**Four-way outdoor switchgear for 4160 V underground networks**

**Who and why**
- Hospitals, campuses and plants fed by two underground sources.
- They need one pad-mounted SF6 gas unit that changes sources and protects two outgoing cables.

**What it must do**
- Four three-phase cable ways: two sources, two loads.
- 4160 V service, 60 Hz, 15.5 kV class, 110 kV impulse, 630 A on each way.
- Change sources within 10 s, by local button or protection relay, and by hand if power is gone.
- Clear faults up to 12.5 kA on the load ways, all three phases together.
- Earth any cable at the unit. The worker must see the contacts' real position and padlock it.
- Make the wrong order of operation impossible on the load ways.

**Limits**
- Hand force: 150 N at most.
- Control and protection alive for 8 h without mains, at 20 °C when new.
- At most 3.2 m wide, 2.15 m deep and 1.65 m high, so that drivers see over it.
- At most 1700 kg, lifted complete from above.

**Surroundings**
- Outdoors in public places, -30 to +40 °C.
- Tamper resistance to IEEE C57.12.28, opened with the five-sided key and padlocks with 10 mm shackles.
- No live part within reach when the doors are open.
- Cold alone must not raise the low-gas alarm.

**Must fit**
- IEEE 386 600 A deadbreak elbows; lowest terminal 610 mm above the pad, to suit cables already cut.
- NEMA two-hole earth lugs.

**Business**
- 120 units a year.
- Works cost aim US$45,000; tooling under US$100,000.

The designer's answer:

## Two kinds of way

The source ways break load current; only the load ways must break 12.5 kA. Giving all four ways fault interrupters would need twelve vacuum bottles. I use six, on the load ways, which serves the cost aim. Fuses would be cheaper still, but one phase can blow alone, and the brief wants all three to open together.

So every way gets a rotary load switch in SF6, and each load way adds three vacuum bottles in series with it.

## Control beside the tank

The tank is 1295 wide, 725 high and 914 deep, with its floor 305 above the pad. Its top is therefore at 1030. The 900 high control box on top would make 1930, over the 1650 limit. It stands beside the tank instead, behind its own door.

Ways are 305 apart. Within a way the bushings step 101.6 sideways and 127 upward from 610, so each cable hangs clear of the next 76 collar. Behind the tank, 610 is left for the cables, up to the cabinet's rear face.

## Three positions from one blade

Each phase has a 30 x 8 copper blade through a glass-fibre tube. Four contacts stand round it: bus, earth and two joined cable contacts. Closed, the blade links bus and cable. After 60° it touches nothing, and leaves two gaps of at least 33 in series. After another 60° it links cable and earth. One shaft does both jobs, so a cable cannot be on the bus and on earth at once. A moulded impeller on each blade drives gas across the arc.

Two fingers of 30 x 3 carry the current at each contact: 630 A / 180 mm² = 3.5 A/mm² in their full section.

## A throw that the hand cannot slow

A motor takes 3.3 s to turn 60°. Contacts driven directly would arc for much of that. So handle or motor winds a torsion spring while a pawl holds the rotor. By 52° of lead a pin has lifted the pawl, and the rotor snaps to the next tooth of a ring held in polyurethane buffers.

The spring has 7.5 wire, 62 mean diameter and five turns: 206 000 x 7.5⁴ / (64 x 62 x 5) = 32.9 N m/rad, or 0.57 N m per degree. With 28° of preload it reaches 80° x 0.57 = 46 N m at release. Lifting the pawl adds friction: it carries about 1000 N, and swings 6.8° in the last 9° of lead. With a guessed 0.15 at its nose, 77 from its pivot, that is 150 x 0.077 x 6.8 / 9 = 9 N m. The gear motor, 60 N m rated and 84 at its peak, covers the sum of 55 N m.

By hand, the short handle alone would ask about 420 N at its 130 mm eye. A removable extension fits in line or 60° to either side. In the worse position, with the hand 100 mm from its end, the arm is 390 mm: 55 / 0.39 = 141 N. On the source ways two knob screws are taken out first, to free the shaft from the motor's worm gear.

If contacts stick, a dog takes the rotor along from 55°. The same operator drives four switches and two interrupters, so all its parts but the shaft are made in one pattern, 720 sets a year.

## Opening on a fault

The interrupter's operator turns a two-lobed cam that pushes a carriage 13 mm: 9 of contact gap and 4 of contact-spring travel. Closed, the springs hold 3 x 670 + 4 x 330 N = 3.3 kN. The cam pushes through a lever propped by a small latch. A 100 N solenoid trips the latch, the lever gives way, and the bottles open whatever the handle does. A hydraulic damper brakes the carriage before it meets its stops.

A gravity lever locks each load way's switch handle until that way's interrupter handle stands at open.

## Showing the truth

A handle can stand close to "open" while a rotor has stuck. So a rod fixed to the rotor's hub comes out through the hollow shaft and turns a pointer. On the source ways it also turns a position switch. A window in the lid above each switch looks onto the blades, and a flag behind a front window shows where each interrupter's carriage stands. The plate behind each handle has a padlock hole for every position.

On the source ways a spring-returned plunger ends the travel at open; the worker pulls its knob, behind the plate, to let the handle pass to earth or back. A stop screw would protect only if the worker put it back. The motor's peak of 84 N m puts 84 / 0.079 = 1060 N on the plunger's 8 pin, 5.25 from the plate: 1060 x 5.25 x 32 / (π x 8³) = 111 MPa. On the load ways the earth reaches the cable through the bottles, so the interrupter is closed again once the switch stands at earth.

## Holding the gas

The fill is 0.7 bar gauge at 20 °C. At -30 °C it falls to 1.71 x 243/293 = 1.42 bar absolute, or 0.41 gauge, still above the 0.35 alarm. The tank is sized for 1.03 bar, which that fill reaches at about 76 °C.

The 6 mm S355 walls need ribs. The widest span between them is 362 mm: 0.103 x 362² / (2 x 6²) = 188 MPa. An unribbed span of 725 would see 752 MPa and yield. The 10 mm rear wall spans 585 above its rib: 0.103 x 585² / (2 x 10²) = 176 MPa, without its bushing holes and slits, whose effect has to be worked out before release.

The 10 mm rear wall has a slit through each way's three bushing holes, filled with stainless weld, so no magnetic ring closes round a single phase.

## Power when the mains fail

A transformer on one phase feeds a charger and a box heater. Relays and board draw at most 1.6 A. Two 12 V, 18 Ah batteries in series last 18 / 1.6 = 11 h.

## Cabinet and lift

The cabinet is 2.75 galvanised sheet, folded and welded. Three doors close by three-point latches, each behind a shrouded five-sided bolt and a padlock; the other two are held shut by their neighbours. The roof screws have pinned sockets.

Thin walls should not carry the tank in a lift. Two 100 x 50 x 4 box beams run from corner post to corner post and take it. With about 2 kN at each of four cleats, a beam sees 1.5 kN m and 53 MPa. Shims and 14 mm holes for M10 bolts take up the scatter between the weldments.

## Processes for 120 a year

At this volume press tools for large panels would eat the tooling budget, so sheet and plate are laser-cut and folded, and the doors with their louvres are turret-punched. Shafts, glands and posts are turned. Moulds for plastics pay where counts are high: 1440 impellers and 1920 contact supports a year, both with 0.5 to 1° of draft on their main walls. Bushings are cast in epoxy round copper rods.

Motors, relays, charger, batteries, solenoids, dampers, bearings, seals and gas fittings are bought.

## Order of assembly

1. Weld the tank without its lid and bolt it to its galvanised stand.
2. Fit the voltage transformer, operators and interrupters.
3. Build each switch on the bench, lower it in and slide it onto its hub; bolt on the bus bars.
4. Fit current transformers and bushings; weld the lid; then fit the plastic windows, away from the heat.
5. Fit gas fittings, motors and handles.
6. Lower the cabinet over the tank and bolt its cleats to the stand.
7. Hang the control box, then fit doors and roofs.

## Check against the brief

- **Four ways, 630 A:** laid out for it; temperature rise to be tested.
- **110 kV impulse, 12.5 kA interruption:** to be tested.
- **Source change in 10 s:** met; two 60° moves at 18°/s take 6.7 s.
- **Hand operation, 150 N:** not shown; 141 N for a free switch rests on guessed friction, so the pull has to be measured, and the extension lengthened if it is over; stuck contacts to be tested.
- **Earthing:** on the source ways the blade links cable and earth, but whether those contacts bear a fault current is to be tested; missed on the load ways, where a trip can still lift the earth, as the weak spots below tell.
- **Padlocks:** met. The holes in handle and plate stand 104 from the shaft, where a 10 mm shackle clears the gear motor's case by 1.9 at earth on the source ways. At 98 the case would cover part of that hole.
- **Visible position:** to be tested for the blades, as one window serves three phases; missed for the vacuum contacts, which show only by the carriage's flag. Each bottle's push rod must drive a flag of its own; does the buyer accept that as sight of a sealed contact?
- **Order of operation on load ways:** missed in one case. The interlock holds a switch at rest, but while its handle is held between two positions the interrupter can be closed. The lever must also hold the interrupter's handle at open until the switch's handle has reached a position; its strength has to be worked out.
- **8 h without mains:** met, 11 h at 20 °C with new batteries.
- **Size:** met; 2825 wide over the roof screws, 1926 deep over the hinges, 1497 high over the lifting eyes, against 3200, 2150 and 1650.
- **1700 kg:** estimated at 1400 kg, to be weighed. Four eyes are there to lift it complete, under a spreader; the lift is to be tested.
- **-30 to +40 °C outdoors; IEEE C57.12.28:** to be tested.
- **Nothing live in reach:** met with screened elbows fitted.
- **Cold and the gas alarm:** to be tested. A full tank keeps 0.41 against 0.35 bar, which leaves only 0.06 for the pressure switch's scatter and for lost gas.
- **Elbows, 610 height, earth lugs:** met; IEEE 386 cones with 5/8-11 threads, the lowest at 610, and 14.3 lug holes 44.45 apart.
- **Cost and tooling:** not costed; parts and moulds have to be priced against US$45,000 and US$100,000 before release. Six bottles, one common operator and folded sheet serve them.

Weak spots, all still open:
- The operator spring works at 32 x 46 000 / (π x 7.5³) = 1110 MPa, and the coil's curvature adds a tenth; its wire grade must be chosen and its fatigue worked out, and its life needs a test.
- A trip would lift the earth from an earthed load cable, so the worker must first part that trip circuit at its test terminals. That can be forgotten: a position switch, as on the source ways, must break the circuit at earth; its bracket has to clear the interlock.
- The tank is welded shut, so a fault inside means cutting it open. An arc could also burst it, so it needs a relief disc that vents away from people, sized for 12.5 kA.
- The open interrupter's springs hold 970 N against an estimated 740 N from gas and bellows, a modest margin; the bellows' stiffness, the gas at 1.03 bar and friction have to be worked out to confirm it.

Four changes are still to come: the bottles' flags, the interlock's hold on the interrupter's handle, the position switch in the trip circuit and the relief disc. The model that follows has none of them yet. All four hold up its release, because someone's safety hangs on each.

design.py (build123d, millimetres) builds the pieces and their assembly, and ends with product, the parts list, where each made piece names the folder of its shop programs. Its other words: bodies: what moves as one, the first standing still; joins: how the copies of a body hold; joints: a tree, each at 0 in the pose drawn; stops: copies that meet at the end of a range; loops: pins that close a linkage; followers: pushed along until they touch; springs: their two ends; cables: drawn only; order: each copy with the way it comes from, and how far; show: about six seconds of the product at work; stands: false if it is held, hung or bolted down; mounted: what a wall, door or bench holds; yearly: how many are made in a year; spec: the ratings, loads, sizes and flows of such a product; drives: what moves each axis; harnesses: wires and cables with their ends, holds and runs, cut to length; fills: oil, gas, sand, potting or vacuum in a vessel, not drawn. Part 1 of 7:

FILE: design.py
"""Pad-mounted four-way SF6 switchgear, 15.5 kV class, 630 A.

The product's origin is the cabinet's front left corner on the pad. Cabinet pieces are drawn with x along their wall,
y inward and z up. Tank pieces are drawn as seen from the cable side: x to the right, y up, z from the front wall to the rear.
"""
from collections import namedtuple
from itertools import accumulate, pairwise
from math import asin, atan2, ceil, cos, degrees, dist, hypot, radians, sin, sqrt, tan

from build123d import *


# ---------------------------------------------------------------- sizes: standard fasteners
PITCH = {3: 0.5, 4: 0.7, 5: 0.8, 6: 1, 8: 1.25, 10: 1.5, 12: 1.75}
FLANGED = {6: (10, 14.2, 6.6), 8: (13, 17.9, 8.1), 10: (15, 21.8, 9.2), 12: (18, 26, 11.5)}  # flats, flange, bolt head
CAP_HEAD = {3: 5.5, 4: 7, 5: 8.5, 6: 10, 8: 13, 10: 16}
CARRIAGE_HEAD = {10: (24, 5, 6)}  # head, its height, square neck
BUTTON_SCREW, BUTTON_FLANGE, BUTTON_DOME, BUTTON_KEY = (8, 16), (17.8, 1.5), (14, 4.4), (5, 2.6, 2)  # ISO 7380-2; its socket's flats, depth and pin
SHOULDERED = {8: (6, 11, 13, 5.5), 10: (8, 13, 16, 7)}  # thread, its length, head, its height
CONICAL = {10: (23, 2.5, 16, 6.4), 12: (29, 3, 18, 7.5)}  # captive conical washer DIN 6796, drawn pressed flat; flats and head
PANEL_NUT = 4
EDGE, DOWEL_GRIP = 0.5, 0.02  # chamfer on turned edges; dowel holes are reamed so much under size
TAP_DEPTH, TAP_RUN_OUT, RELIEF = 2.5, 3, 2  # diameters of thread; pitches of core hole under it; pitches of a stud's relief
CIRCLIP = (9.6, 1.1)  # groove for DIN 471 10 x 1
Coil = namedtuple("Coil", "wire outer coils free fitted")  # a compression spring
Bar = namedtuple("Bar", "length width t taps")  # flat bar, tapped for button screws so far from its end

UP = (Align.CENTER, Align.CENTER, Align.MIN)
DOWN = (Align.CENTER, Align.CENTER, Align.MAX)
CORNER = (Align.MIN, Align.MIN, Align.MIN)
SIDES = (-1, 1)

# ---------------------------------------------------------------- sizes: cabinet
SHEET = 2.75  # 12-gauge galvanised
BEND_R = 3
CORNER_GAP = 0.3  # between the flanges of a pan
CAB_W = 2800
CAB_D = 1900
WALL_H = 1415
POST_W = 58
POST_D = 50
JAMB_D = 130
MID_X = 1265  # centre post
CONTROL_BAY = MID_X - 1.5 * POST_W
SWITCH_BAY = CAB_W - MID_X - 1.5 * POST_W
BAY_X = MID_X + POST_W / 2  # left side of the switch bay
SILL_H = 136
TREAD_Z, TREAD_D = 160, 70  # the sill's step behind the door
HEADER_H, HEADER_D = 27, 22
HEADER_Z = WALL_H - HEADER_H
HEADER_DROP = 70  # stop flange behind the door
PANEL_FLANGE, BRACKET_T = 40, 5
STIFFENER = (1600, 60, 30)  # length, width, depth
RAIL_H, RAIL_T, RAIL_GAP = 40, 10, 1  # upstand on the walls, inside the roof's skirt; the weld gap at its corners
ROOF_H, ROOF_OVER, ROOF_GAP = RAIL_H + SHEET, 8, 19
ROOF_PLAY, ROOF_HOLE, EAVE_SEAL = 3, 12, (25, 4)  # the play takes up the weldment's scatter, and a foam strip fills it
RAIL_OUT = ROOF_OVER - SHEET - ROOF_PLAY
ROOF_BOLT_EDGE, ROOF_BOLT_MID = 15, 60  # from a roof's outer and inner end
LEFT_ROOF = MID_X + ROOF_OVER - ROOF_GAP / 2
RIGHT_ROOF = CAB_W - MID_X + ROOF_OVER - ROOF_GAP / 2
LEFT_ROOF_BOLTS = [ROOF_BOLT_EDGE + k * (LEFT_ROOF - ROOF_BOLT_EDGE - ROOF_BOLT_MID) / 4 for k in range(5)]
RIGHT_ROOF_BOLTS = [ROOF_BOLT_MID + k * (RIGHT_ROOF - ROOF_BOLT_EDGE - ROOF_BOLT_MID) / 5 for k in range(6)]
SIDE_ROOF_BOLTS = [CAB_D / 2 + k * 600 for k in (-1, 0, 1)]  # from the cabinet's front
GUTTER_W, GUTTER_H, GUTTER_Z = 56, 40, WALL_H - SHEET - 2  # it lies on the centre posts, and the roofs' inner skirts hang into it
GUTTER_LUG = Bar(22, 30, 10, [11])
GUTTER_BOLT_Z = GUTTER_Z - GUTTER_LUG.taps[0]
LEFT_RAIL = Bar(MID_X - GUTTER_W / 2 + RAIL_OUT, RAIL_H, RAIL_T, [x - ROOF_OVER + RAIL_OUT for x in LEFT_ROOF_BOLTS])
RIGHT_RAIL = Bar(CAB_W - MID_X - GUTTER_W / 2 + RAIL_OUT, RAIL_H, RAIL_T, [x - (GUTTER_W - ROOF_GAP) / 2 for x in RIGHT_ROOF_BOLTS])
SIDE_RAIL_Y = RAIL_T - RAIL_OUT + RAIL_GAP
SIDE_RAIL = Bar(CAB_D - 2 * SIDE_RAIL_Y, RAIL_H, RAIL_T, [y - SIDE_RAIL_Y for y in SIDE_ROOF_BOLTS])
EYE_T, EYE_W, EYE_R, EYE_HOLE, EYE_ROOT = 10, 120, 22, 20, 160
EYE_RISE = 17  # of the hole above the roof: the 16 pin of a 2 t shackle stands 19 up, and its ears need 17
EYE_X, EYE_Y, EYE_Z = POST_W - SHEET - EYE_T / 2, RAIL_T - RAIL_OUT + EYE_W / 2, WALL_H + ROOF_H + EYE_RISE
BEAM_W, BEAM_H, BEAM_T, BEAM_R, BEAM_END = 50, 100, 4, 8, 45  # box tubes from corner post to corner post carry the tank in a lift
BEAM_L, BEAM_YS = CAB_W - 2 * BEAM_END, (JAMB_D + BEAM_W / 2, CAB_D - JAMB_D - BEAM_W / 2)
EARTH_PAD_X, EARTH_PAD_Z, EARTH_PAD_BOLTS, EARTH_PAD_T = 1100, 55, 51, 6
NEMA_HOLE, NEMA_PITCH = 14.3, 44.45  # NEMA two-hole pad
SCREW_HOLE, SQUARE_M10 = 9, 10.5  # for button screws, and for the necks of carriage bolts
CABLE_HOLE, CABLE_HOLE_AT = 50, (358, 146)  # through the partition
CABLE_TRAY, CABLE_TRAY_Z = (360, 80, 30), 110  # length, width, depth; from the partition to the control box
TRAY_TIES = (75, 150, 225, 300)  # from the partition

# ---------------------------------------------------------------- sizes: doors
DOOR_GAP, MEETING_GAP = 3, 4
DOOR_D = 25
DOOR_Z = SILL_H + DOOR_GAP
DOOR_H = HEADER_Z - DOOR_GAP - DOOR_Z
WIDE_DOOR = CONTROL_BAY - 2 * DOOR_GAP
LEAF = (SWITCH_BAY - 2 * DOOR_GAP - MEETING_GAP) / 2
DOOR_SWING = 105
HINGE_W, HINGE_H, HINGE_T, HINGE_BARREL, HINGE_PIN = 76, 108, 3, 13, 6
HINGE_BOLT_X, HINGE_BOLT_Z = 23, 37
HINGE_X, HINGE_Y = -DOOR_GAP / 2, -HINGE_BARREL / 2  # the pin, from the door's corner
HINGE_PITCH = 419
HINGE_ZS = [DOOR_H / 2 + k * HINGE_PITCH for k in (-1, 0, 1)]  # heights on a door count from its lower edge
HINGE_BAR_Z = HINGE_ZS[0] - HINGE_H / 2
HINGE_BAR = Bar(2 * HINGE_PITCH + HINGE_H, 25, 8, [z + s * HINGE_BOLT_Z - HINGE_BAR_Z for z in HINGE_ZS for s in SIDES])  # inside the post
LOUVRE_L, LOUVRE_W, LOUVRE_H = 124, 14, 9  # straight-sided hoods
LOUVRE_PITCH, LOUVRE_ROWS, LOUVRE_SPAN = 27, 4, 165
HIGH_LOUVRES, LOW_LOUVRES = 995, 153  # lowest slit
BAFFLE = (330, 150, 20)  # width, height, depth
STOP_W, STOP_Z = 22, TREAD_Z + DOOR_GAP  # strips behind the doors' upright edges
STOP_H = HEADER_Z - HEADER_DROP - DOOR_GAP - STOP_Z
MEETING_W, MEETING_ROOT = 45, 15  # a left leaf's strip, which the right leaf shuts on; so much of it lies on its own leaf
STAY_D, STAY_L, STAY_BEND = 10, 300, 15  # wind stay
STAY_RISE, STAY_DROP = 42, 40
STAY_SOCKET = (20, 10.3, 25)  # outside, bore, height
TRACK_OUT, TRACK_UP, TRACK_T, TRACK_W = 22, 20, 5, 38  # its slot from the door's sheet; its underside above the stay's foot
TRACK_NOTCH = (8, -10)  # the stay's seat, from the slot's end
Stay = namedtuple("Stay", "pin pivot track_y swing")  # in the door's frame: its hinge, the stay's socket, the track's slot
DOOR_STAY = Stay((HINGE_X, HINGE_Y), (220, 52, TREAD_Z - DOOR_Z), SHEET + TRACK_OUT, DOOR_SWING)
BOND_X, BOND_Z = 90, -50  # bolt of the door's earth strap, from the header's end

# ---------------------------------------------------------------- sizes: door latch, from the middle of its pocket
POCKET_W, POCKET_H, POCKET_D, POCKET_FLANGE = 128, 170, 50, 32
POCKET_EDGE, POCKET_Z = 174, 697  # from the door's free and lower edges
POCKET_BOLTS = [(-82, 0), (82, 0), (0, -102), (0, 102)]
PADDLE_W, PADDLE_Y, PADDLE_TOP, PADDLE_FOOT = 118, 18, 75, -77
PADDLE_LIP, PADDLE_OUT, PADDLE_SWING = 20, 8, 35
PADDLE_AXIS = (35, -64)  # y, z
LATCH_SHAFT_D, LATCH_SHAFT_FLAT = 10, 3.5
CLIP_AT, CLIP_GROOVE = POCKET_W / 2 + SHEET + 0.75, (8, 1.1)  # for E-clips DIN 6799
PENTA_AT, PENTA_R, PENTA_HEAD, PENTA_L, PENTA_PITCH, PENTA_TURNS = (-35, 20), 11, 8, 14, 1.75, 5
PENTA_FLAT = 9.2  # from the axis
SHROUD_D, SHROUD_BORE, SHROUD_FLOOR, SHROUD_HOLE = 38, 30, 3, 12.5
BOLT_BOSS = (24, 12, POCKET_D - PADDLE_Y - SHEET)  # outside, thread and height of the boss that the paddle shuts on
STAPLE_AT, STAPLE_T, STAPLE_H = (-6, 24), 5, 26
SHACKLE_HOLE, SHACKLE_WAY = 12, -45  # the shroud is slotted toward this side, so that the shackle passes before the bolt's head
SHACKLE_OUT = SHROUD_FLOOR + PENTA_HEAD + SHACKLE_HOLE / 2  # from the paddle
BAR_EDGE, BAR_T, BAR_Y, BAR_W = 45, 5, 14, 20  # three-point bar
BAR_REACH = POCKET_EDGE - BAR_EDGE
BAR_GUIDES = (150, 1090)
BAR_HOOKS = (500, 1197)  # undersides of the middle and top hooks
HOOK_H, HOOK_BARB, FOOT_HOOK_Y = 12, 12, 38
KEEPER_W, KEEPER_H = 18, 38
STRIKE_X = BAR_EDGE + 5  # keeper of a middle hook, from the edge beside its door
LATCH_ARM, LATCH_PIN, LATCH_CRANK_T = 36, 8, 8
BAR_LIFT = 2 * LATCH_ARM * sin(radians(PADDLE_SWING / 2))
LATCH_PIN_AT = (PADDLE_AXIS[0] + LATCH_ARM * cos(radians(PADDLE_SWING / 2)), PADDLE_AXIS[1] - BAR_LIFT / 2)
LUG_T, LUG_W = 12, 30

# ---------------------------------------------------------------- sizes: tank and stand
TANK_W, TANK_H, TANK_D = 1295, 725, 914
TANK_X, TANK_Y, TANK_Z = BAY_X + SWITCH_BAY / 2, CAB_D - 610 - TANK_D, 305
PLATE, REAR_PLATE, PLATE_BEND, WELD_LAND = 6, 10, 10, 10
INNER_D = TANK_D - PLATE - REAR_PLATE
WAY_PITCH = 305
WAY_XS = [(1.5 - k) * WAY_PITCH for k in range(4)]  # ways 1 to 4
MOTOR_XS, BREAKER_XS = WAY_XS[:2], WAY_XS[2:]
SWITCH_Y, BREAKER_Y = 500, 175  # shaft heights above the tank's underside
SHAFTS = [*[(x, SWITCH_Y) for x in WAY_XS], *[(x, BREAKER_Y) for x in BREAKER_XS]]
RIB_T, RIB_H, WALL_RIB_H, LEG_RIB_X, REAR_RIB_Y = 10, 80, 60, 600, 140
FRONT_RIB_XS = [k * WAY_PITCH for k in (-1, 0, 1)]
POLE_PITCH, BUSHING_LOW, BUSHING_STEP = 101.6, 610 - TANK_Z, 127
PHASES = "CBA"  # from the front
POLE_XS = [POLE_PITCH, 0, -POLE_PITCH]
BUSHING_YS = [BUSHING_LOW + k * BUSHING_STEP for k in range(3)]
BUSHINGS = [(way + x, y) for way in WAY_XS for x, y in zip(POLE_XS, BUSHING_YS)]
WAY_PORTS = [(x, y - BUSHING_YS[1]) for x, y in zip(POLE_XS, BUSHING_YS)]  # from the middle one
PORT_PITCH, PORT_WEB = hypot(POLE_PITCH, BUSHING_STEP), 90
SLIT_W, SLIT_AT = 8, (-18, -15)  # in the rear wall, clear of the bushings' bolts
PORT_HOLE, PORT_CIRCLE, PORT_SEAT, PORT_FLANGE = 65, 111, 14.5, 18  # hole and bolt circle of a pad-mount bushing well
PORT_SEAL, PORT_GROOVE = (75, 4), (5.4, 3.1)  # O-ring; width and depth of its groove
CONE_TIP, CONE_FOOT, CONE_L, COLLAR_D, COLLAR_Z = 39.9, 52.1, 81, 76, 57  # IEEE 386, 600 A deadbreak
ROD_D, ROD_NECK, ROD_IN, ROD_KNURL = 32, 28, 144, (-128, -108)  # the knurl keys the rod in the resin
ELBOW_THREAD, ELBOW_PITCH, ELBOW_DEPTH = 15.875, 25.4 / 11, 29  # 5/8-11 UNC
SHANK_D, SCREEN_D, SCREEN_BORE, SCREEN_ZS = PORT_HOLE - 2, 54, 50, (-34, -30, 20)  # the screen begins, its rim ends, it ends
TOP_WINDOWS = [(x + 55, 350) for x in WAY_XS]  # x, z
FLAG_WINDOWS = [(x - 80, BREAKER_Y + 155) for x in BREAKER_XS]
GAS_PORTS = [(565, 668), (495, 668), (375, 668)]  # gauge, fill valve, pressure switch
GAS_THREAD, GAS_PITCH, GAS_BOSS = 13.16, 1.337, 30  # G1/4
WIRE_PORTS = [(x, 60) for x in (560, 90, *[way + 110 for way in BREAKER_XS])]  # supply, voltage screens, ways 3 and 4
WIRE_THREAD, WIRE_BOSS = 32, 50
BOSS_OUT, BOSS_L, GUARD_T = 14, 24, 3
EARTH_BOSSES, EARTH_BOSS_L, EARTH_BAR_T = [(x, 70) for x in (WAY_XS[0], 0, WAY_XS[-1])], 30, 6
EARTH_THREAD, EARTH_PITCH = 12.7, 25.4 / 13  # 1/2-13 UNC
PARKING_AT, PARKING = (-70, -105), (56, 60, 18)  # from its bushing; width, height, depth. A stand-off plug carries the parked connector before the next cable
ANGLE, ANGLE_T, TIE, TIE_T = 75, 6, 50, 5
SHIM_T, SHIM_W, SHIM_ENDS, FLOAT_HOLE = 3, 40, (-15, 45), 14  # shims, picked from 1 to 6 thick, and wide holes take up the scatter of tank, stand and cabinet
LEG_X, LEG_HOLES, LEG_GAUGE = LEG_RIB_X + RIB_T / 2 + SHIM_T, (25, 55), 42
LEG_ZS, TIE_L = (PLATE + SHIM_T, PLATE + INNER_D - SHIM_T), 2 * (LEG_X + ANGLE - WELD_LAND)
CLEAT_L, CLEAT_GAUGE, CLEAT_X = 70, 30, LEG_X + SHIM_T
SKID_END, CLEAT_YS = JAMB_D + BEAM_W + 5, [y - s * (BEAM_W + CLEAT_L) / 2 for s, y in zip(SIDES, BEAM_YS)]  # from the cabinet's front
LEG_BOLTS = [(LEG_GAUGE, s * (TANK_Z / 2 - z)) for s in SIDES for z in LEG_HOLES]
SKID_BOLTS = [(BEAM_R + CLEAT_GAUGE, y) for y in CLEAT_YS]
ANCHOR_SLOT, ANCHORS = (14.3, 25.4), [(LEG_GAUGE, TANK_Y + z + s * (130 - LEG_GAUGE)) for s, z in zip(SIDES, LEG_ZS)]
VT_AT, VT_FEET = (305, 120), [(x * 115, y * 60) for x in SIDES for y in SIDES]
SIEVE_AT, SIEVE_FEET = (305, 520), [(x * 115, 0) for x in SIDES]
FOOT_T, FOOT_BOSS, SMALL_BOSS_H, LARGE_BOSS_H = 4, 30, 15, 20  # units stand on welded, tapped bosses and pads
WIRE_RAIL, TIE_SLOT, TIE_PITCH = (20, 25, 2), (12, 5, 17), 40  # foot, height, sheet; a slot's length, width and height
FLOOR_RAIL_L, WALL_RAIL_L, UPRIGHT_RAIL_L, LOOM_BRACKET_L = 760, 560, 160, 80
FLOOR_RAIL_Z, FLOOR_TIES = 495, (280, 160, 40, -80, -160, -240, -360)
RAIL_FINGER, FINGER_TIES = (20, 170), (150, 90)  # rises from a floor rail's rear end: width, height; the heights of its ties
UPRIGHT_RAILS = [(x - POLE_PITCH / 2, 350) for x in MOTOR_XS]
RIB_TIES = [(280 - 140 * k, WALL_RIB_H - 16) for k in range(5)]  # holes for cable ties

# ---------------------------------------------------------------- sizes: spring operator, about its shaft
STEP = 60  # closed to open, open to earthed
LIFT_FROM, RELEASE, DOG = 43, 52, 55  # the shaft's lead over the output where a pawl begins to lift, where it lets go, and where the cam drags the output along
SHAFT_D, SHAFT_SQUARE, PILOT_D, RUN_PLAY = 25, 17, 16, 0.05
SQUARE_CORNERS, SQUARE_HOLE, SEAL_LEAD = 22, (17.1, 17.1, 1.5), 2.5  # the squares are milled on this diameter, their holes broached
BUSH_D, BUSH_L, BUSH_FLANGE, BUSH_LIP = 28, 11.5, 35, 1.5
GLAND_D, GLAND_OUT, GLAND_IN, SEAL_ZS = 48, -22, 62, (18, 36)  # it is also the spring's arbor
GLAND_BORE, SEAL_GROOVE = SHAFT_D + 0.2, (SHAFT_D + 4.8, 4)  # for O-rings 25 x 3
CAM_Z, CAM_T, CAM_HUB_R, CAM_R = 66, 8, 24, 78
CRANK_Z, INDEX_Z, LEVER_T = 77, 100, 10
CRANK_BACK, INDEX_BACK, INDEX_R, INDEX_ARM = CRANK_Z + LEVER_T, INDEX_Z + LEVER_T, 94, 50
HUB_D, HUB_STEP, JOURNAL_END, HUB_END = 40, 32, 121, 140
HUB_SQUARE, HUB_CORNERS = 20, 24.5  # it stops the rotor or the face cam at the end of each throw
HUB_SOCKET = (HUB_SQUARE + 0.1, HUB_SQUARE + 0.1, SQUARE_HOLE[2])
PILLAR_D, PILLAR_R, PILLAR_ANGLES = 25, 114, (60, 120, 270)
PILLARS = [(PILLAR_R * cos(radians(a)), PILLAR_R * sin(radians(a))) for a in PILLAR_ANGLES]
BUFFER = (50, 17, INDEX_Z - CRANK_BACK)  # outside, bore, length: three of them take the 30 J that the fastest throw has left
STOP_RING_R, STOP_RING_EYE, BACKLASH = 100, 68, 0.5
STOP_RING_HOLES = [(s * 71, 60) for s in SIDES] + [(32, -86)]  # they hold it on the mill
TIE_HOLES = [(x * 51, y * 51) for x in SIDES for y in SIDES]
PAWL_T, PAWL_LAP, PAWL_BOSS, PAWL_Z = 12, 5.8, 24, (CRANK_BACK + INDEX_Z) / 2  # they lie between crank and index plate with 1 of end play
PAWL_L, PAWL_LEAN, PAWL_ROOT, PAWL_NOSE, PAWL_BITE = 77, 15, 9, 5, 6  # ROOT and NOSE are half widths
PAWL_SWING = 6.8
PAWL_SPUR, PAWL_SEAT = (20, 9), (26, 13)  # the spur's corner; the floor of the spring's pocket
PAWL_SPRING, PAWL_SEAT_D = Coil(1.1, 7.5, 10, 34, 2 * PAWL_SEAT[1]), 8
PILOT_END = 88
DRIVE_PIN_R, DRIVEN_PIN_R, SPRING_PIN, SPRING_PIN_END = 66, 46, 12, INDEX_Z - 1
COIL_D, COIL_WIRE, COIL_PITCH, COIL_BEND, COIL_Z, COIL_LEG = 62, 7.5, 8.1, 15, 19, 76
COIL_SET = 28  # degrees of preload: on its arbor 13 N m fitted, 46 N m at release, 27 J
COIL_SHORT = degrees(asin((COIL_BEND - (SPRING_PIN + COIL_WIRE) / 2) / (COIL_D / 2 + COIL_BEND)))  # each leg leaves the coil so far before a full turn
COIL_SWEEP = 5 * 360 - 2 * COIL_SHORT
QUADRANT_Z, QUADRANT_T, QUADRANT_R, QUADRANT_FOOT = -135, 6, 116, -75
QUADRANT_FACE = QUADRANT_Z - QUADRANT_T
QUADRANT_POST, MOTOR_SINK = 25, 18
HANDLE_Z, HANDLE_T, HANDLE_W, HANDLE_L, HANDLE_CLOSED = -143.5, 12, 35, 148, 150
STOP_ANGLE, PADLOCK_R = 14.5, 104  # a shackle passes beside the gear motor's case
STOP_R = (HANDLE_W + CAP_HEAD[10]) / 2 / sin(radians(STOP_ANGLE))  # the handle meets the heads of the quadrant's screws
EARTH_STOP, EARTH_KNOB = (16, 28, 8, 8), (25, 16)  # plunger: thread, length behind the quadrant, pin, stroke; its knob's diameter and length
EARTH_STOP_AT = ((HANDLE_W + EARTH_STOP[2]) / 2, 79)  # the open handle meets its pin
MOTOR_HOLES, COUPLING_Z = [(x * 30, y * 30) for x in SIDES for y in SIDES], -37
LOCK_DISC_R, LOCK_NOTCH, LOCK_ANGLE = 40, (11, 5), 205  # the handle's hub; width and depth of its notches; where the interlock's nose stands
LOCK_ARM, LOCK_W, LOCK_SWING = 45, 20, 9
LOCK_SHOULDER, LOCK_WASHER = 12, (16, 10.1, 1.5)  # they leave the lever 0.5 of end play
LOCK_PIVOT = tuple(Vector(LOCK_DISC_R - LOCK_NOTCH[1] / 2, LOCK_ARM).rotate(Axis.Z, LOCK_ANGLE))[:2]
EXTENSION = (40, 20, 2, 450)  # box tube: width, height, wall, length
KEY_D, KEY_OUT, KEY_FLATS, KEY_AT = 24, 60, 19, 425  # its key holds it so far before the handle; the hexagon; its place along the tube
KEY_EYE = KEY_FLATS + 0.3
HOOK_AT, HANGING_HOLE = (-625, 640), (18, 25)  # its peg; the hole's size, and its place from the end
PEG_L = WELD_LAND + EXTENSION[1] + 2

# ---------------------------------------------------------------- sizes: indicator and position switch, in front of a switch's handle
SHAFT_STUD, SHAFT_NUT = (16, 1.5, -166), (24, 8)  # of the hollow shaft: thread, pitch, end; flats and height
INDICATOR_D, INDICATOR_ZS, INDICATOR_FLAT = 8, (-181, 102), 2.5
INDICATOR_SEAL, INDICATOR_SEAL_ZS, INDICATOR_GROOVE = (5.3, 1.8), (68, 78), 2.4  # O-rings; their places; the grooves' width
POINTER_Z, POINTER_L, POINTER_W, POINTER_CLIP = -167, 85, 22, (6, 0.8)  # the last: groove for DIN 6799 6
POSITION_Z, POSITION_CASE, POSITION_NECK = -192, (60, 66), (22, 10)  # its seat; width and depth; thread and length
POSITION_SHAFT, POSITION_TIP, POSITION_CAMS = (12, 40), 20, 16  # diameter and length in the case; its reach from the seat; the cams' diameter
POSITION_LEAD = (0, -48, 20)
POSITION_W, POSITION_WEB, POSITION_TAIL = 80, -47, (30, -165)  # the bracket: width; y of its step; width and end of the tongue that holds the cable
POSITION_SCREWS, POSITION_TIE = [(s * 30, -65) for s in SIDES], -150

# ---------------------------------------------------------------- sizes: rotary puffer switch, about its shaft
SHELL_D, SHELL_BORE, SHELL_END = 180, 168, 600
RING_L, RING_BORE, RING_SCREWS = 20, 120, TIE_HOLES[::3]
ROTOR_D, ROTOR_BORE, ROTOR_Z, ROTOR_END, PLUG_L, PLUG_PIN = 76, 64, 122, 595, 36, 26
PHASE_PITCH = 130
PHASE_ZS = [255 + k * PHASE_PITCH for k in range(3)]
DISK_T, DISK_ZS = 6, [PHASE_ZS[0] + (k - 0.5) * PHASE_PITCH for k in range(4)]
STRIP_T, STRIP_ANGLES, STRIP_Z, STRIP_TAB, LAP_R = 5, (120, 300), 170, 12, 61
BUS_JAW, EARTH_JAW, CABLE_JAWS = 90, 150, (270, 330)
JAWS = (BUS_JAW, EARTH_JAW, *CABLE_JAWS)
BLADE_R, BLADE_W, BLADE_T, BLADE_BEVEL = 80, 30, 8, 1.5
COLLAR_R, NOZZLE, NOZZLE_T, NOZZLE_ANGLE, SADDLE_W = 42, 13, 4, 20, 38  # impeller; NOZZLE is half the gap between its baffles
VANE_T, WALL_ROOT = 3, 1
DRAFT = 1
BLADE_PIN, BLADE_SHOULDER = (6, COLLAR_R + 2), 3
BLADE_SLOT = (BLADE_W + 0.2, BLADE_T + 0.2, 2.25)
BLADE_SEAT = [-sqrt(ROTOR_D**2 - (BLADE_W - 2 * BLADE_BEVEL) ** 2) / 2 - back for back in (6, 0)]  # the shoulders' two edges
BLADE_RELIEF = 4  # the bevels run out here
BLADE_RELIEFS = [y + s * BLADE_RELIEF / 2 for s, y in zip(SIDES, BLADE_SEAT)]
FINGER_T, FINGER_TIP, FINGER_KNEE, JAW_END, JAW_R = 3, 68, 88, 138, 122
JAW_SLOT, GAS_PORT, RING_ANGLES = (32, 18), (24, 38, (62, 242)), (0, 90, 180)  # a port's size, its distance from the blade, its angles
FINGER_SET = 0.5  # free, the tip stands so much further in, and so presses with 130 N
SUPPORT_W, SUPPORT_R, SHELF_T, SUPPORT_ZS, SUPPORT_SCREWS = 44, 100, 9.7, (203, 575), (215, 563)
JAW_GAP, SPACER, SPACER_EDGE = 10, (18, 10.5), 0.2  # a spacer stands proud of the shelf on both sides: it keeps the legs parallel, and the bolt clamps only metal
BAR_WIDE, COPPER_T, COPPER_BEND = 40, 10, 12  # bus, leads and links
FORK_R, BUS_R = 107, 130  # their inner edges
BUS_TAP = (258, BUS_R + BAR_WIDE / 2)  # for the voltage transformer
JAW_HALF = JAW_GAP / 2 + FINGER_T
BAR_ZS = [z - JAW_HALF - COPPER_T / 2 for z in PHASE_ZS]  # the bars lie on the jaws' front faces
EARTH_BAR_R, EARTH_SPINE, EARTH_BOLT_R, EARTH_POST_D = 158, (-45, -25), 120, 32
BREAKER_LEAD_Y, DIRECT_LEAD_Y = -210, -290  # undersides of the leads
LINK_Z = TANK_D - ROD_IN - COPPER_T

# ---------------------------------------------------------------- sizes: fault interrupter, about its shaft
GAP, WIPE = 9, 4
TRAVEL = GAP + WIPE
FACE_CAM_R, LOBE_R, LOBE_BASE, LOBE_RISE, LOBE_ANGLES = 48, 32, 149, 14, (-4, 0, 56)  # back, top and foot of the ramp
ROLLER_X, ROLLER_D, ROLLER_W, AXLE_D = 40, 30, 9, 14  # bearing 6200
ROLLER_Z = LOBE_BASE + LOBE_RISE + ROLLER_D / 2
TRIP_T, TRIP_W, TRIP_PIVOT_Y, TRIP_TAIL_Y, TRIP_SPRING_Y, TRIP_SWING = 16, 24, 55, -96, 22, 15.1
CATCH_PIVOT, CATCH_NOSE, CATCH_TAIL, CATCH_TOP, CATCH_FOOT = (265, -94), ROLLER_Z + 5, 342, -89, -102  # z, y
CATCH_ROLLER, CATCH_BITE, CATCH_FORK = (16, 7, 7.8), 2.5, (8.2, 10)  # needle roller: outside, bore, width; its lap on the lever's tail; the fork's gap, and its depth behind the pin
CATCH_AXLE = (CATCH_NOSE + CATCH_ROLLER[0] / 2, TRIP_TAIL_Y + CATCH_BITE)  # 0.5 above the pivot, so that the load just holds it in
CATCH_HORN = (273, -62)  # where its spring bears
CATCH_REST = (285, CATCH_FOOT - 3)
CHEEK_T, CHEEK_X = 6, TRIP_T / 2 + 0.5
SPRING_SEAT = 4  # depth of the pockets that locate the small springs
CARRIAGE_Z, CARRIAGE_T, CARRIAGE_HALF = 243, 12, 70
CARRIAGE_BACK = CARRIAGE_Z + CARRIAGE_T
GUIDE_SEAT, GUIDE_COLLAR = 20, (24, 24)  # the bushes' bore in the carriage; diameter and length of their collars
GUIDE_D, GUIDE_STOP, GUIDE_END = 16, CARRIAGE_Z - GUIDE_COLLAR[1] - TRAVEL, 317
GUIDE_FOOT, GUIDE_FLATS, GUIDE_STUD = 22, (19, 130, 150), 20  # spanner flats: across, from, to
OPENING_SPRING = Coil(3.2, 26, 13, 110, GUIDE_END - CARRIAGE_BACK)  # open, the four hold 970 N against 740 N of gas and bellows
LATCH_SPRING = Coil(0.9, 7.5, 11, 36, CATCH_HORN[0] - CARRIAGE_BACK + 2 * SPRING_SEAT)
LEVER_SPRING = Coil(1.4, 12.5, 18, 76, CARRIAGE_Z - ROLLER_Z - TRIP_W / 2 + 2 * SPRING_SEAT)
BOTTLE_L, STEM_D, STEM_OUT = 165, 22, 35
STEM_Z = LINK_Z - BOTTLE_L - STEM_OUT
STEM_FLATS, STEM_FLATS_L, ROD_FLATS = 19, 70, (24, 20, 40)  # for spanners, and as the key in the guide; the push rod's: across, from, to
STEM_NUT, STEM_NUT_ROOM, STEM_STUD = 11, 14, (65, 20)  # with its washer; between lug and push rod; the stud's length, and its depth in the stem
LINK_PALM, LINK_BOW, LINK_FOIL = 28, 10, 0.2  # the links' bows give to the tank's walls, which part by 4 under pressure
BRAID_D, BRAID_T, BRAID_PALM, BRAID_MOUTH, BRAID_BOLT_Z = 20, 8, 36, 42, 650  # copper rope and its lugs
BRAID_LIFT = BRAID_D / 2 + 3.5
WIPE_SCREW_L, PUSH_ROD_D, TIE_ROD_D = 60, 28, 30
PUSH_ROD_Z = CARRIAGE_Z - WIPE + WIPE_SCREW_L
CONTACT_SPRING = Coil(3.6, 19, 8, 55.5, PUSH_ROD_Z - CARRIAGE_BACK)  # 670 N
PUSH_ROD_L, TIE_ROD_L = STEM_Z - BRAID_T - STEM_NUT_ROOM - PUSH_ROD_Z, LINK_Z + COPPER_T - GUIDE_END
BOTTLE_PLATE, PLATE_SPACER = (280, 150, 20), 20.5
SOLENOID_Z, SOLENOID_STROKE, SOLENOID_FEET = 320, 10, [(x * 30, 0) for x in SIDES]
SOLENOID_TIP = CATCH_FOOT - 1 + BREAKER_Y - PLATE - SMALL_BOSS_H  # above its foot
FLAG_X, FLAG_T, FLAG_PIN, FLAG_TAB = -109, 3, (CARRIAGE_Z + CARRIAGE_T / 2, 34), (24, 143)  # z, y
FLAG_PIVOT, FLAG_PIN_DEPTH, FLAG_POST_W = (FLAG_PIN[0] - TRAVEL, 118), 14, 25
AUX_AT, AUX_Z, AUX_POST, AUX_PITCH = (27, -60), 203, (20, 10), 1  # auxiliary switch, M12 x 1: its axis and seat; width and thickness of its post
AUX_NOSE, AUX_BODY, AUX_STROKE = 24, 28, 3
AUX_TIP = CARRIAGE_Z - TRAVEL + AUX_STROKE
DAMPER_AT, DAMPER_Z = (72, 0), CARRIAGE_Z - TRAVEL - 1  # opening damper: its axis; its case ends short of the open carriage
DAMPER_D, DAMPER_PITCH, DAMPER_L, DAMPER_STROKE = 25, 1.5, 44, 8
DAMPER_ROD, DAMPER_NUT = (12, 20), (32, 6)  # diameter and length; flats and height
DAMPER_POST, DAMPER_TAP, DAMPER_FLATS = 35, 26, (32, *GUIDE_FLATS[1:])  # its diameter, and the depth of its thread
INDEX_TAPS = [*TIE_HOLES, DAMPER_AT]

# ---------------------------------------------------------------- sizes: vacuum bottle, from the face of its fixed stem
STEM_FOOT, STEM_SPIGOT = (40, 8), (12, 3)  # diameter and length
STEM_INNER, STEM_SHOULDER = 26, 29  # the fixed and the moving stem, in the vacuum
BRAZE_GAP = 0.05
CAP_T, CAP_DEPTH, CAP_BORE, CAP_BEND = 1, 12, 54, 2
GUIDE_FLANGE, GUIDE_L = (38, 4), 24
ENVELOPE_D, ENVELOPE_BORE, ENVELOPE_ZS = 70, 60, (STEM_FOOT[1] + CAP_DEPTH, BOTTLE_L - GUIDE_FLANGE[1] - CAP_DEPTH)
CONTACT_D, CONTACT_T, CONTACT_Z, CONTACT_EDGE, CONTACT_DISH = 40, 8, 72, 2, (16, 1.5)  # they meet at CONTACT_Z
PETALS, PETAL_SLOT, PETAL_PATH = 4, 2, ((10.5, 0), (15, 30), (22, 45))  # a slot's width, and its radius at three angles
SHIELD_D, SHIELD_BORE, SHIELD_L, SHIELD_RIM = 55, 52, 60, (59, 3)
SHIELD_Z = CONTACT_Z + GAP / 2
LEDGE_BORE, LEDGE_Z, LEDGE_L = 56, SHIELD_Z + SHIELD_RIM[1] / 2, 5  # in the envelope; the shield's rim is brazed on it
BELLOWS_D, BELLOWS_BORE, BELLOWS_L, BELLOWS_FREE = 38, 27, 42, 38.5
BELLOWS_Z = BOTTLE_L - GUIDE_FLANGE[1] - CAP_T - BELLOWS_L
CUP_BORE, CUP_DEPTH = 43, 16  # keeps the arc's vapour off the bellows

# ---------------------------------------------------------------- sizes: instrument transformers
VT_POWER, VT_VOLTS, VT_TURNS, CT_TURNS = 1500, (2400, 120), (2080, 104), 500
VT_BASE, VT_BODY, VT_KEYS = (256, 180), (150, 180, 156), (15, 40, 55)  # the resin keys into two windows of the base, so far from the core's middle
CORE_BUILD, CORE_STRIP, CORE_WINDOW, CORE_BEND = 30, 100, (42, 84), 3  # 1.5 T at 1.15 V a turn
CORE_X, CORE_Z = -16, FOOT_T + CORE_BUILD + CORE_WINDOW[1] / 2
COIL_X = CORE_X + (CORE_WINDOW[0] + CORE_BUILD) / 2
Layer = namedtuple("Layer", "inner outer length")  # its faces count from the core's leg
FORMER, SECONDARY, BARRIER, PRIMARY = Layer(0.5, 2, 78), Layer(2, 13, 66), Layer(13, 16, 78), Layer(16, 32, 66)
COIL_LAYERS = {"Coil former": FORMER, "Secondary winding": SECONDARY, "Winding barrier": BARRIER, "Primary winding": PRIMARY}
SECONDARY_X, POST_X = (COIL_X + (CORE_BUILD + layer.inner + layer.outer) / 2 for layer in (SECONDARY, PRIMARY))
VT_POST_D, VT_POST_TOP, FUSE_POST_L, VT_TOWER = 12, 205, 27, (28, 202)
WINDING_POST_L = VT_POST_TOP - CORE_Z - PRIMARY.length / 2
VT_PINS, VT_PIN, VT_WELL = [(POST_X, 0), (SECONDARY_X, -14), (SECONDARY_X, 14)], (5, 21), (38, 25, 32)  # primary's earthed end, secondary; the well's x, half width and height
VT_PIN_Z = CORE_Z - PRIMARY.length / 2 - VT_PIN[1]
FUSE_D, FUSE_L, FUSE_TAG = 21, 85, 3  # sealed in for life: it only parts a failed transformer from the bus
TAP_W, TAP_T = 16, 3  # the strap from the fuse to the bus, in the tank's frame
TAP_FOOT = (VT_AT[0] - POST_X, PLATE + LARGE_BOSS_H + VT_POST_TOP + FUSE_TAG, VT_AT[1])
TAP_RISER, TAP_KNEES, TAP_YS = (325, 317), (145, 195), (330, 500, 600)  # x, z between two phases; z and y of its turns
CT_WINDOW, CT_D, CT_H, CT_WEB = PORT_HOLE + 1, 112, 36, 50
CT_CORE, CT_BUILD = (100, 76, 24), 2.5  # outside, bore, height; the winding's depth
CT_PIN, CT_PINS = 4, (45, 165, 285)  # three pins carry each core in the mould; the turns and the resin leave their holes
CT_XS, CT_FEET = [k * PORT_PITCH for k in (-1, 0, 1)], [(s * PORT_PITCH / 2, 0) for s in SIDES]
CT_LEADS = (0, CT_CORE[0] / 2 + CT_BUILD, 7)  # where they leave a winding
CT_TIES, CT_TIE_Z = [x + s * 45 for x in CT_XS for s in SIDES][1:], 26
PROTECTOR, PROTECTOR_Z = (44, 42, 34), 440  # on the tank's floor behind each solenoid, on the same feet

# ---------------------------------------------------------------- sizes: control box, from its lower left front corner
BOX_AT, BOX_W, BOX_H, BOX_D, BOX_T = (270, 130, 350), 760, 900, 300, 2
BOX_RIM, BOX_LAP, BOX_LID = 30, 5, 20
BOX_GASKET, BOX_FOAM, BOX_SEAL = (11, 8), 6, 4.5  # inset and width; free; squeezed, by 380 N in all
BOX_FACE = -BOX_SEAL - BOX_T
BOX_RAIL_ZS = (60, BOX_H - 60)
BOX_BOLTS = [(x, z) for z in BOX_RAIL_ZS for x in (-25, BOX_W + 25)]  # beside the box, in reach from the front
HANGER_L, HANGER_T, HANGER_ZS, KEYHOLE = BOX_W + 100, 6, (-48, 22), (13, 24, 22)  # its edges, from the bolts; a keyhole's slot, eye and drop
BOX_EAR, BOX_EAR_HOLE, BOX_EAR_AT = 60, 25, (BOX_D / 2, BOX_H + 20)  # for the hooks of a sling
VENT_THREAD, VENT_BORE, VENT_NECK, VENT_CAP = 40, 30, 10, (50, 24)
FLOOR_VENT, TOP_VENT = (400, 100), (600, 150)  # the batteries' gas asks 2.4 cm2 of each, by IEC 62485-2
BOX_PIN, BOX_HINGE_ZS, BOX_SWING = (-BOX_LAP - 9, 5), (150, BOX_H - 150), 100
BOX_STAY = Stay(BOX_PIN, (220, 50, 44), TRACK_OUT - BOX_SEAL, BOX_SWING)
BOX_LOCKS, LOCK_NECK = [(BOX_W - BOX_RIM - 25, z) for z in (200, BOX_H - 200)], BOX_T - BOX_FACE - 0.2
GLAND_PLATE, GLAND_PLATE_AT, GLAND_THREAD = (240, 76, 6), (605, CABLE_HOLE_AT[0] - BOX_AT[1]), (20, 1.5)
GLAND_HOLES = [(25 * k, 18 if k % 2 else -18) for k in range(-4, 5)]
BOX_GLANDS = [(GLAND_PLATE_AT[0] + x, GLAND_PLATE_AT[1] + y) for x, y in GLAND_HOLES]
RELAYS, RELAY_CUTOUT, RELAY_SCREWS = [(240, 680), (500, 680)], (165.5, 161.5), [(x * 94, y * 70) for x in SIDES for y in SIDES]
RELAY_HOLES = [(x + u, z + v) for x, z in RELAYS for u, v in RELAY_SCREWS]
RELAY_FLANGE, RELAY_DEPTH, RELAY_TERMINALS, RELAY_STRIP = 10, 150, (0, -70, -159), 118
BUTTONS = [(200 + k * 85, 470) for k in range(5)]  # close and open for each motor; the one between them enables them
BACK_PLATE, BACK_PLATE_AT = (640, 540), (BOX_W / 2, 520)
BACK_SCREWS = [(x * 300, y * 250) for x in SIDES for y in SIDES]
DIN_LS, DIN_H, DIN_RAILS, DIN_SCREWS = {"DIN rail": 370, "Terminal rail": 470}, 7.5, [(-42, 65), (61, -140)], (-150, 150)
Device = namedtuple("Device", "w h depth nose shoulder entry poles")  # on a DIN rail; entry: the height at which its wires go in
BREAKER, CHARGER, CONTACTOR = Device(35.6, 85, 68, 45, 44, 20, 2), Device(40, 125, 113, 90, 60, 25, 4), Device(90, 58, 57, 35, 45, 25, 10)
END_CLAMP = Device(9.5, 44, 28, 16, 20, 0, 1)
DEVICE_ROW = {"K1": ("Contactor-1", CONTACTOR), "K2": ("Contactor-2", CONTACTOR), "charger": ("Charger-1", CHARGER), "Q1": ("Breaker-1", BREAKER), "Q2": ("Motor breaker-1", BREAKER)}
DEVICE_XS = list(accumulate([device.w for _, device in DEVICE_ROW.values()], initial=-170))
DEVICES = {name: (*unit, left) for (name, unit), left in zip(DEVICE_ROW.items(), DEVICE_XS)}  # on the upper rail: copy, sizes, left side
FUSES = {"CHARGE": 6.3, "RELAY3": 2, "TRIP_SUPPLY3": 6.3, "RELAY4": 2, "TRIP_SUPPLY4": 6.3, "WETTING": 1, "+24V": 2}  # amps; each branch leaves the battery's bridge by a fuse of its own
STRIPS = {  # on the lower rail, from the left: each strip's groups of terminals, and their nets
    "Fuse terminals": {"fuses": list(FUSES), "plus": 2 * ["BATTERY"]},
    "Common terminals": {"minus": 7 * ["GND"], "earth": 7 * ["PE"], **{f"position {k}": ["WETTING", f"AT_CLOSED{k}", f"AT_OPEN{k}", f"AT_EARTH{k}"] for k in (2, 1)}},
    "Test terminals": {f"way {k}": [*[f"{net}{k}" for net in ("IA", "IB", "IC", "IN", "TRIP")], "GND", "WETTING", f"AUX{k}"] for k in (4, 3)},
    "Sensor terminals": {"screens": [net for k in (1, 2) for net in (f"VA{k}", f"VB{k}", f"VC{k}", "VN")]},
    "Terminal block": {**{f"motor {k}": [f"MA{k}", f"MB{k}", "+24VF", f"MAY_CLOSE{k}", f"MAY_OPEN{k}"] for k in (2, 1)}, "gas": ["+24VF", "GAS_OK"], "supply": ["L", "N", "PE"]},
}
TERMINAL_NETS = {name: nets for groups in STRIPS.values() for name, nets in groups.items()}
TERMINAL_PITCH, TERMINAL_COUNT = 6.2, sum(map(len, TERMINAL_NETS.values()))
TERMINALS = {piece: Device(poles * TERMINAL_PITCH, 48, 42, 16, 31.5, 16, poles) for piece, groups in STRIPS.items() for poles in [sum(map(len, groups.values()))]}
STRIP_XS = list(accumulate([strip.w for strip in TERMINALS.values()], initial=-TERMINAL_COUNT * TERMINAL_PITCH / 2))
HEATER, HEATER_AT, HEATER_FEET, HEATER_LEAD, HEATER_DROP = (50, 84, 60), (-245, -205), [(0, s * 50) for s in SIDES], (25, -25, 24), -174  # its wires come down at the last
PLATE_TAPS = [*[(x + u, y) for x, y in DIN_RAILS for u in DIN_SCREWS], *[(HEATER_AT[0] + u, HEATER_AT[1] + v) for u, v in HEATER_FEET]]
DUCT_W, DUCT_H, DUCT_T, DUCT_SLOT = 40, 60, 1.5, (8, 20)  # a slot's width and pitch
DUCT_U, DUCT_VS, DUCT_WS, DUCT_L = -250, (-55, 185), (60, DUCT_W), 540  # the upright duct; the two level ones
RISER_L, DUCT_MID, TRUNK_Z = DUCT_VS[1] - DUCT_VS[0] + 2 * DUCT_W, DUCT_U + (DUCT_W + DUCT_L) / 2, 24
PLATE_TIE_V = -255
LOOM_AT, DOOR_RAIL_AT = (140, 130), (390, 550)  # x, y under the box's top; x, z on its door
BOX_STUD, DOOR_STUD, STUD_COLLAR = (722, 410), (600, 470), (14, 3)  # earth studs: x, z; the bare collar on which the nut clamps the lug
BOARD, BOARD_T, BOARD_AT, BOARD_LIFT = (120, 90), 1.6, (205, 65), 10
BOARD_HOLES = [(x * (BOARD[0] / 2 - 5), y * (BOARD[1] / 2 - 5)) for x in SIDES for y in SIDES]
BOARD_PLUG_AT = {"J1": (38, -1), "J2": (-32, 1), "J3": (-30, -1), "J4": (32, 1)}  # x; lower or upper edge
BOARD_PLUGS = {  # supply, buttons, limit and pressure switches, contactor coils
    "J1": ["+24V", "GND"],
    "J2": ["+24VF", "CLOSE1", "OPEN1", "ENABLE", "CLOSE2", "OPEN2"],
    "J3": [*TERMINAL_NETS["motor 2"][2:], *TERMINAL_NETS["motor 1"][2:], *TERMINAL_NETS["gas"]],
    "J4": ["+24VF", "RUN_CLOSE1", "RUN_OPEN1", "RUN_CLOSE2", "RUN_OPEN2"],
}
BATTERY, BATTERY_AT, BATTERY_POLES, BATTERY_POST = (181, 76, 167), (250, 200), [(s * 60, -29) for s in SIDES], 6
POST_FUSE, POST_FUSE_TAG = (48, 18, 16), 1.5  # on the plus post: reach, width, height; its tag
TRAY = (2 * BATTERY[0] + 2 * BOX_T + 5, BATTERY[1] + 2 * BOX_T + 3, 20)  # takes the largest cases of this size
STRAP_W, STRAP_Y, STRAP_REACH = 25, BATTERY_AT[1] + 20, BATTERY[0] + 24  # it lies 30 behind the posts
STRAP_PAD, STRAP_SEAT = (340, 10), 7  # the foam under it: length and thickness; squeezed
STRAP_BOLTS = [(BATTERY_AT[0] + s * STRAP_REACH, STRAP_Y) for s in SIDES]

# ---------------------------------------------------------------- sizes: wiring
MAINS_AMPS, HEATER_AMPS, BATTERY_AMPS, CHARGER_AMPS, MOTOR_AMPS = 2, 0.42, 9, 5, 3.5
RELAY_AMPS, CT_AMPS, COIL_AMPS, SIGNAL_AMPS = 0.65, 1.3, 0.13, 0.01
SIGNAL_WIRE, PLUS_WIRE, MINUS_WIRE, EARTH_WIRE = "0.75 mm2 flex blue", "1.5 mm2 flex red", "1.5 mm2 flex blue", "2.5 mm2 flex green-yellow"
FIELD_CABLES = {  # in the order of their glands: kind, diameter, amps
    **{f"position {k}": ("4x0.75 cable", 6.5, SIGNAL_AMPS) for k in (2, 1)},
    **{f"way {k}": ("8x1.5 cable", 10.8, CT_AMPS) for k in (4, 3)},
    "screens": ("8x0.25 screened cable", 6.8, SIGNAL_AMPS),
    **{f"motor {k}": ("5x1.5 cable", 8.8, MOTOR_AMPS) for k in (2, 1)},
    "gas": ("2x1.5 cable", 6.8, SIGNAL_AMPS),
    "supply": ("3x2.5 cable", 8.5, MAINS_AMPS),
}

CABLE_TAILS = {"position 2": 77, "position 1": 100, "way 4": 77, "way 3": 77}  # the relays' cables curve freely from the duct to their terminals
FEEDTHROUGH_IN, FEEDTHROUGH_OUT, MOTOR_LEAD, PRESSURE_SWITCH = 34, 32, (50, -275, 41), (24, 32, 65)


# ---------------------------------------------------------------- shared features
def polar(r, angle):
    return r * cos(radians(angle)), r * sin(radians(angle))


def folded(points, t=SHEET, r=BEND_R):
    """The section of folded sheet: the points run along one face, and the metal lies to their left."""
    face = [Vector(*p) for p in points]
    ways = [(b - a).normalized() for a, b in zip(face, face[1:])]
    lefts = [Vector(-w.Y, w.X) for w in ways]
    back = [p + (a + b) * (t / (1 + a.dot(b))) for p, a, b in zip(face, lefts[:1] + lefts, lefts + lefts[-1:])]
    with BuildSketch() as section:
        Polygon(*face, *back[::-1], align=None)
        for k in range(1, len(face) - 1):
            inner, outer = (back[k], face[k]) if ways[k - 1].cross(ways[k]).Z > 0 else (face[k], back[k])
            fillet(section.vertices().sort_by_distance(inner)[0], r)
            fillet(section.vertices().sort_by_distance(outer)[0], r + t)
    return section.sketch


def run(section, plane, start, end, mode=Mode.ADD):
    """Extrudes a section square to a plane, between two distances from it."""
    extrude(plane.offset(start) * section, end - start, dir=plane.z_dir, mode=mode)


def block(xs, ys, zs, mode=Mode.ADD):
    """A box between two values on each axis."""
    with Locations((min(xs), min(ys), min(zs))):
        Box(*(abs(b - a) for a, b in (xs, ys, zs)), align=CORNER, mode=mode)


def rounds(d, start, end, spots=((0, 0),), plane=Plane.XY, mode=Mode.ADD):
    """Cylinders square to a plane, between two distances from it."""
    with Locations(*[plane.location * Pos(u, v, min(start, end)) for u, v in spots]):
        Cylinder(d / 2, abs(end - start), align=UP, mode=mode)


def drill(d, start, end, spots=((0, 0),), plane=Plane.XY):
    rounds(d, start, end, spots, plane, Mode.SUBTRACT)


def turned(*profile, spots=(Location(),), mode=Mode.ADD):
    """Revolves a profile of (diameter, z), closed along the axis, at each spot."""
    corners = [(0, profile[0][1]), *[(d / 2, z) for d, z in profile], *([(0, profile[-1][1])] if profile[-1][0] else [])]
    with BuildPart() as body:
        with BuildSketch(Plane.XZ):
            Polygon(*corners, align=None)
        revolve()
    with Locations(*spots):
        add(body.part, mode=mode)


def chamfered(d, start, end, edge=EDGE):
    """The profile of a round with both edges broken; a negative edge gives a hole's."""
    return [(d - 2 * edge, start), (d, start + abs(edge)), (d, end - abs(edge)), (d - 2 * edge, end)]


def relief_of(d, pitch=None):
    """Diameter and width of the groove at a stud's root."""
    pitch = pitch or PITCH[d]
    return round(d - 1.5 * pitch, 1), RELIEF * pitch


def stud(d, root, tip, pitch=None):
    """The profile of a threaded end, from its shoulder outward."""
    (neck, width), way = relief_of(d, pitch), 1 if tip > root else -1
    return [(neck, root), (neck, root + way * width), (d, root + way * width), (d, tip - way * (d - neck) / 2), (neck, tip)]


def core_of(d, pitch):
    return round(d - pitch + 0.01, 1)


def blind_tap(d, z, way, depth=None, pitch=None):
    """A tapped hole on the axis from a face at z, with its chamfer, core hole and drill point."""
    depth, pitch = depth or TAP_DEPTH * d, pitch or PITCH[d]
    core, floor = core_of(d, pitch), depth + TAP_RUN_OUT * pitch
    turned(*[(size, z + way * deep) for size, deep in ((d + 2 * EDGE, 0), (d, EDGE), (d, depth), (core, depth), (core, floor), (0, floor + 0.3 * core))], mode=Mode.SUBTRACT)


def square_holes(spots, depth):
    """Holes for carriage bolts at (x, z), from y = 0 to depth."""
    with Locations(*[(x, depth / 2, z) for x, z in spots]):
        Box(SQUARE_M10, depth, SQUARE_M10, mode=Mode.SUBTRACT)


def screw_holes(spots, depth, d=SCREW_HOLE):
    """Holes for button screws at (x, z), from y = 0 to depth."""
    drill(d, 0, -depth, spots, Plane.XZ)


def patch(us, vs, r=0, mode=Mode.ADD):
    """In a sketch: a rectangle between two values on each axis."""
    w, h = abs(us[1] - us[0]), abs(vs[1] - vs[0])
    with Locations((sum(us) / 2, sum(vs) / 2)):
        RectangleRounded(w, h, r, mode=mode) if r else Rectangle(w, h, mode=mode)


def discs(d, spots=((0, 0),), mode=Mode.ADD):
    with Locations(*spots):
        Circle(d / 2, mode=mode)


def holes(d, spots=((0, 0),)):
    discs(d, spots, Mode.SUBTRACT)


def slot(a, b, width, mode=Mode.SUBTRACT):
    """In a sketch: a slot between two centres."""
    with Locations(((a[0] + b[0]) / 2, (a[1] + b[1]) / 2)):
        SlotCenterToCenter(hypot(b[0] - a[0], b[1] - a[1]), width, rotation=degrees(atan2(b[1] - a[1], b[0] - a[0])), mode=mode)


def pan(w, h, depth, t=SHEET, r=BEND_R):
    """A sheet on z = 0 with its four edges folded up, and relieved corners."""
    zone = t + r
    with BuildPart() as tray:
        run(folded([(0, depth), (0, 0), (h, 0), (h, depth)], t, r), Plane.YZ, zone, w - zone)
        run(folded([(0, depth), (0, 0), (w, 0), (w, depth)], t, r), Plane.XZ, zone - h, -zone)
        for y in (0, h - t):
            block((0, w), (y, y + t), (zone, depth))
        for x in (0, w - t):
            block((x, x + t), (t + CORNER_GAP, h - t - CORNER_GAP), (zone, depth))
    return tray.part
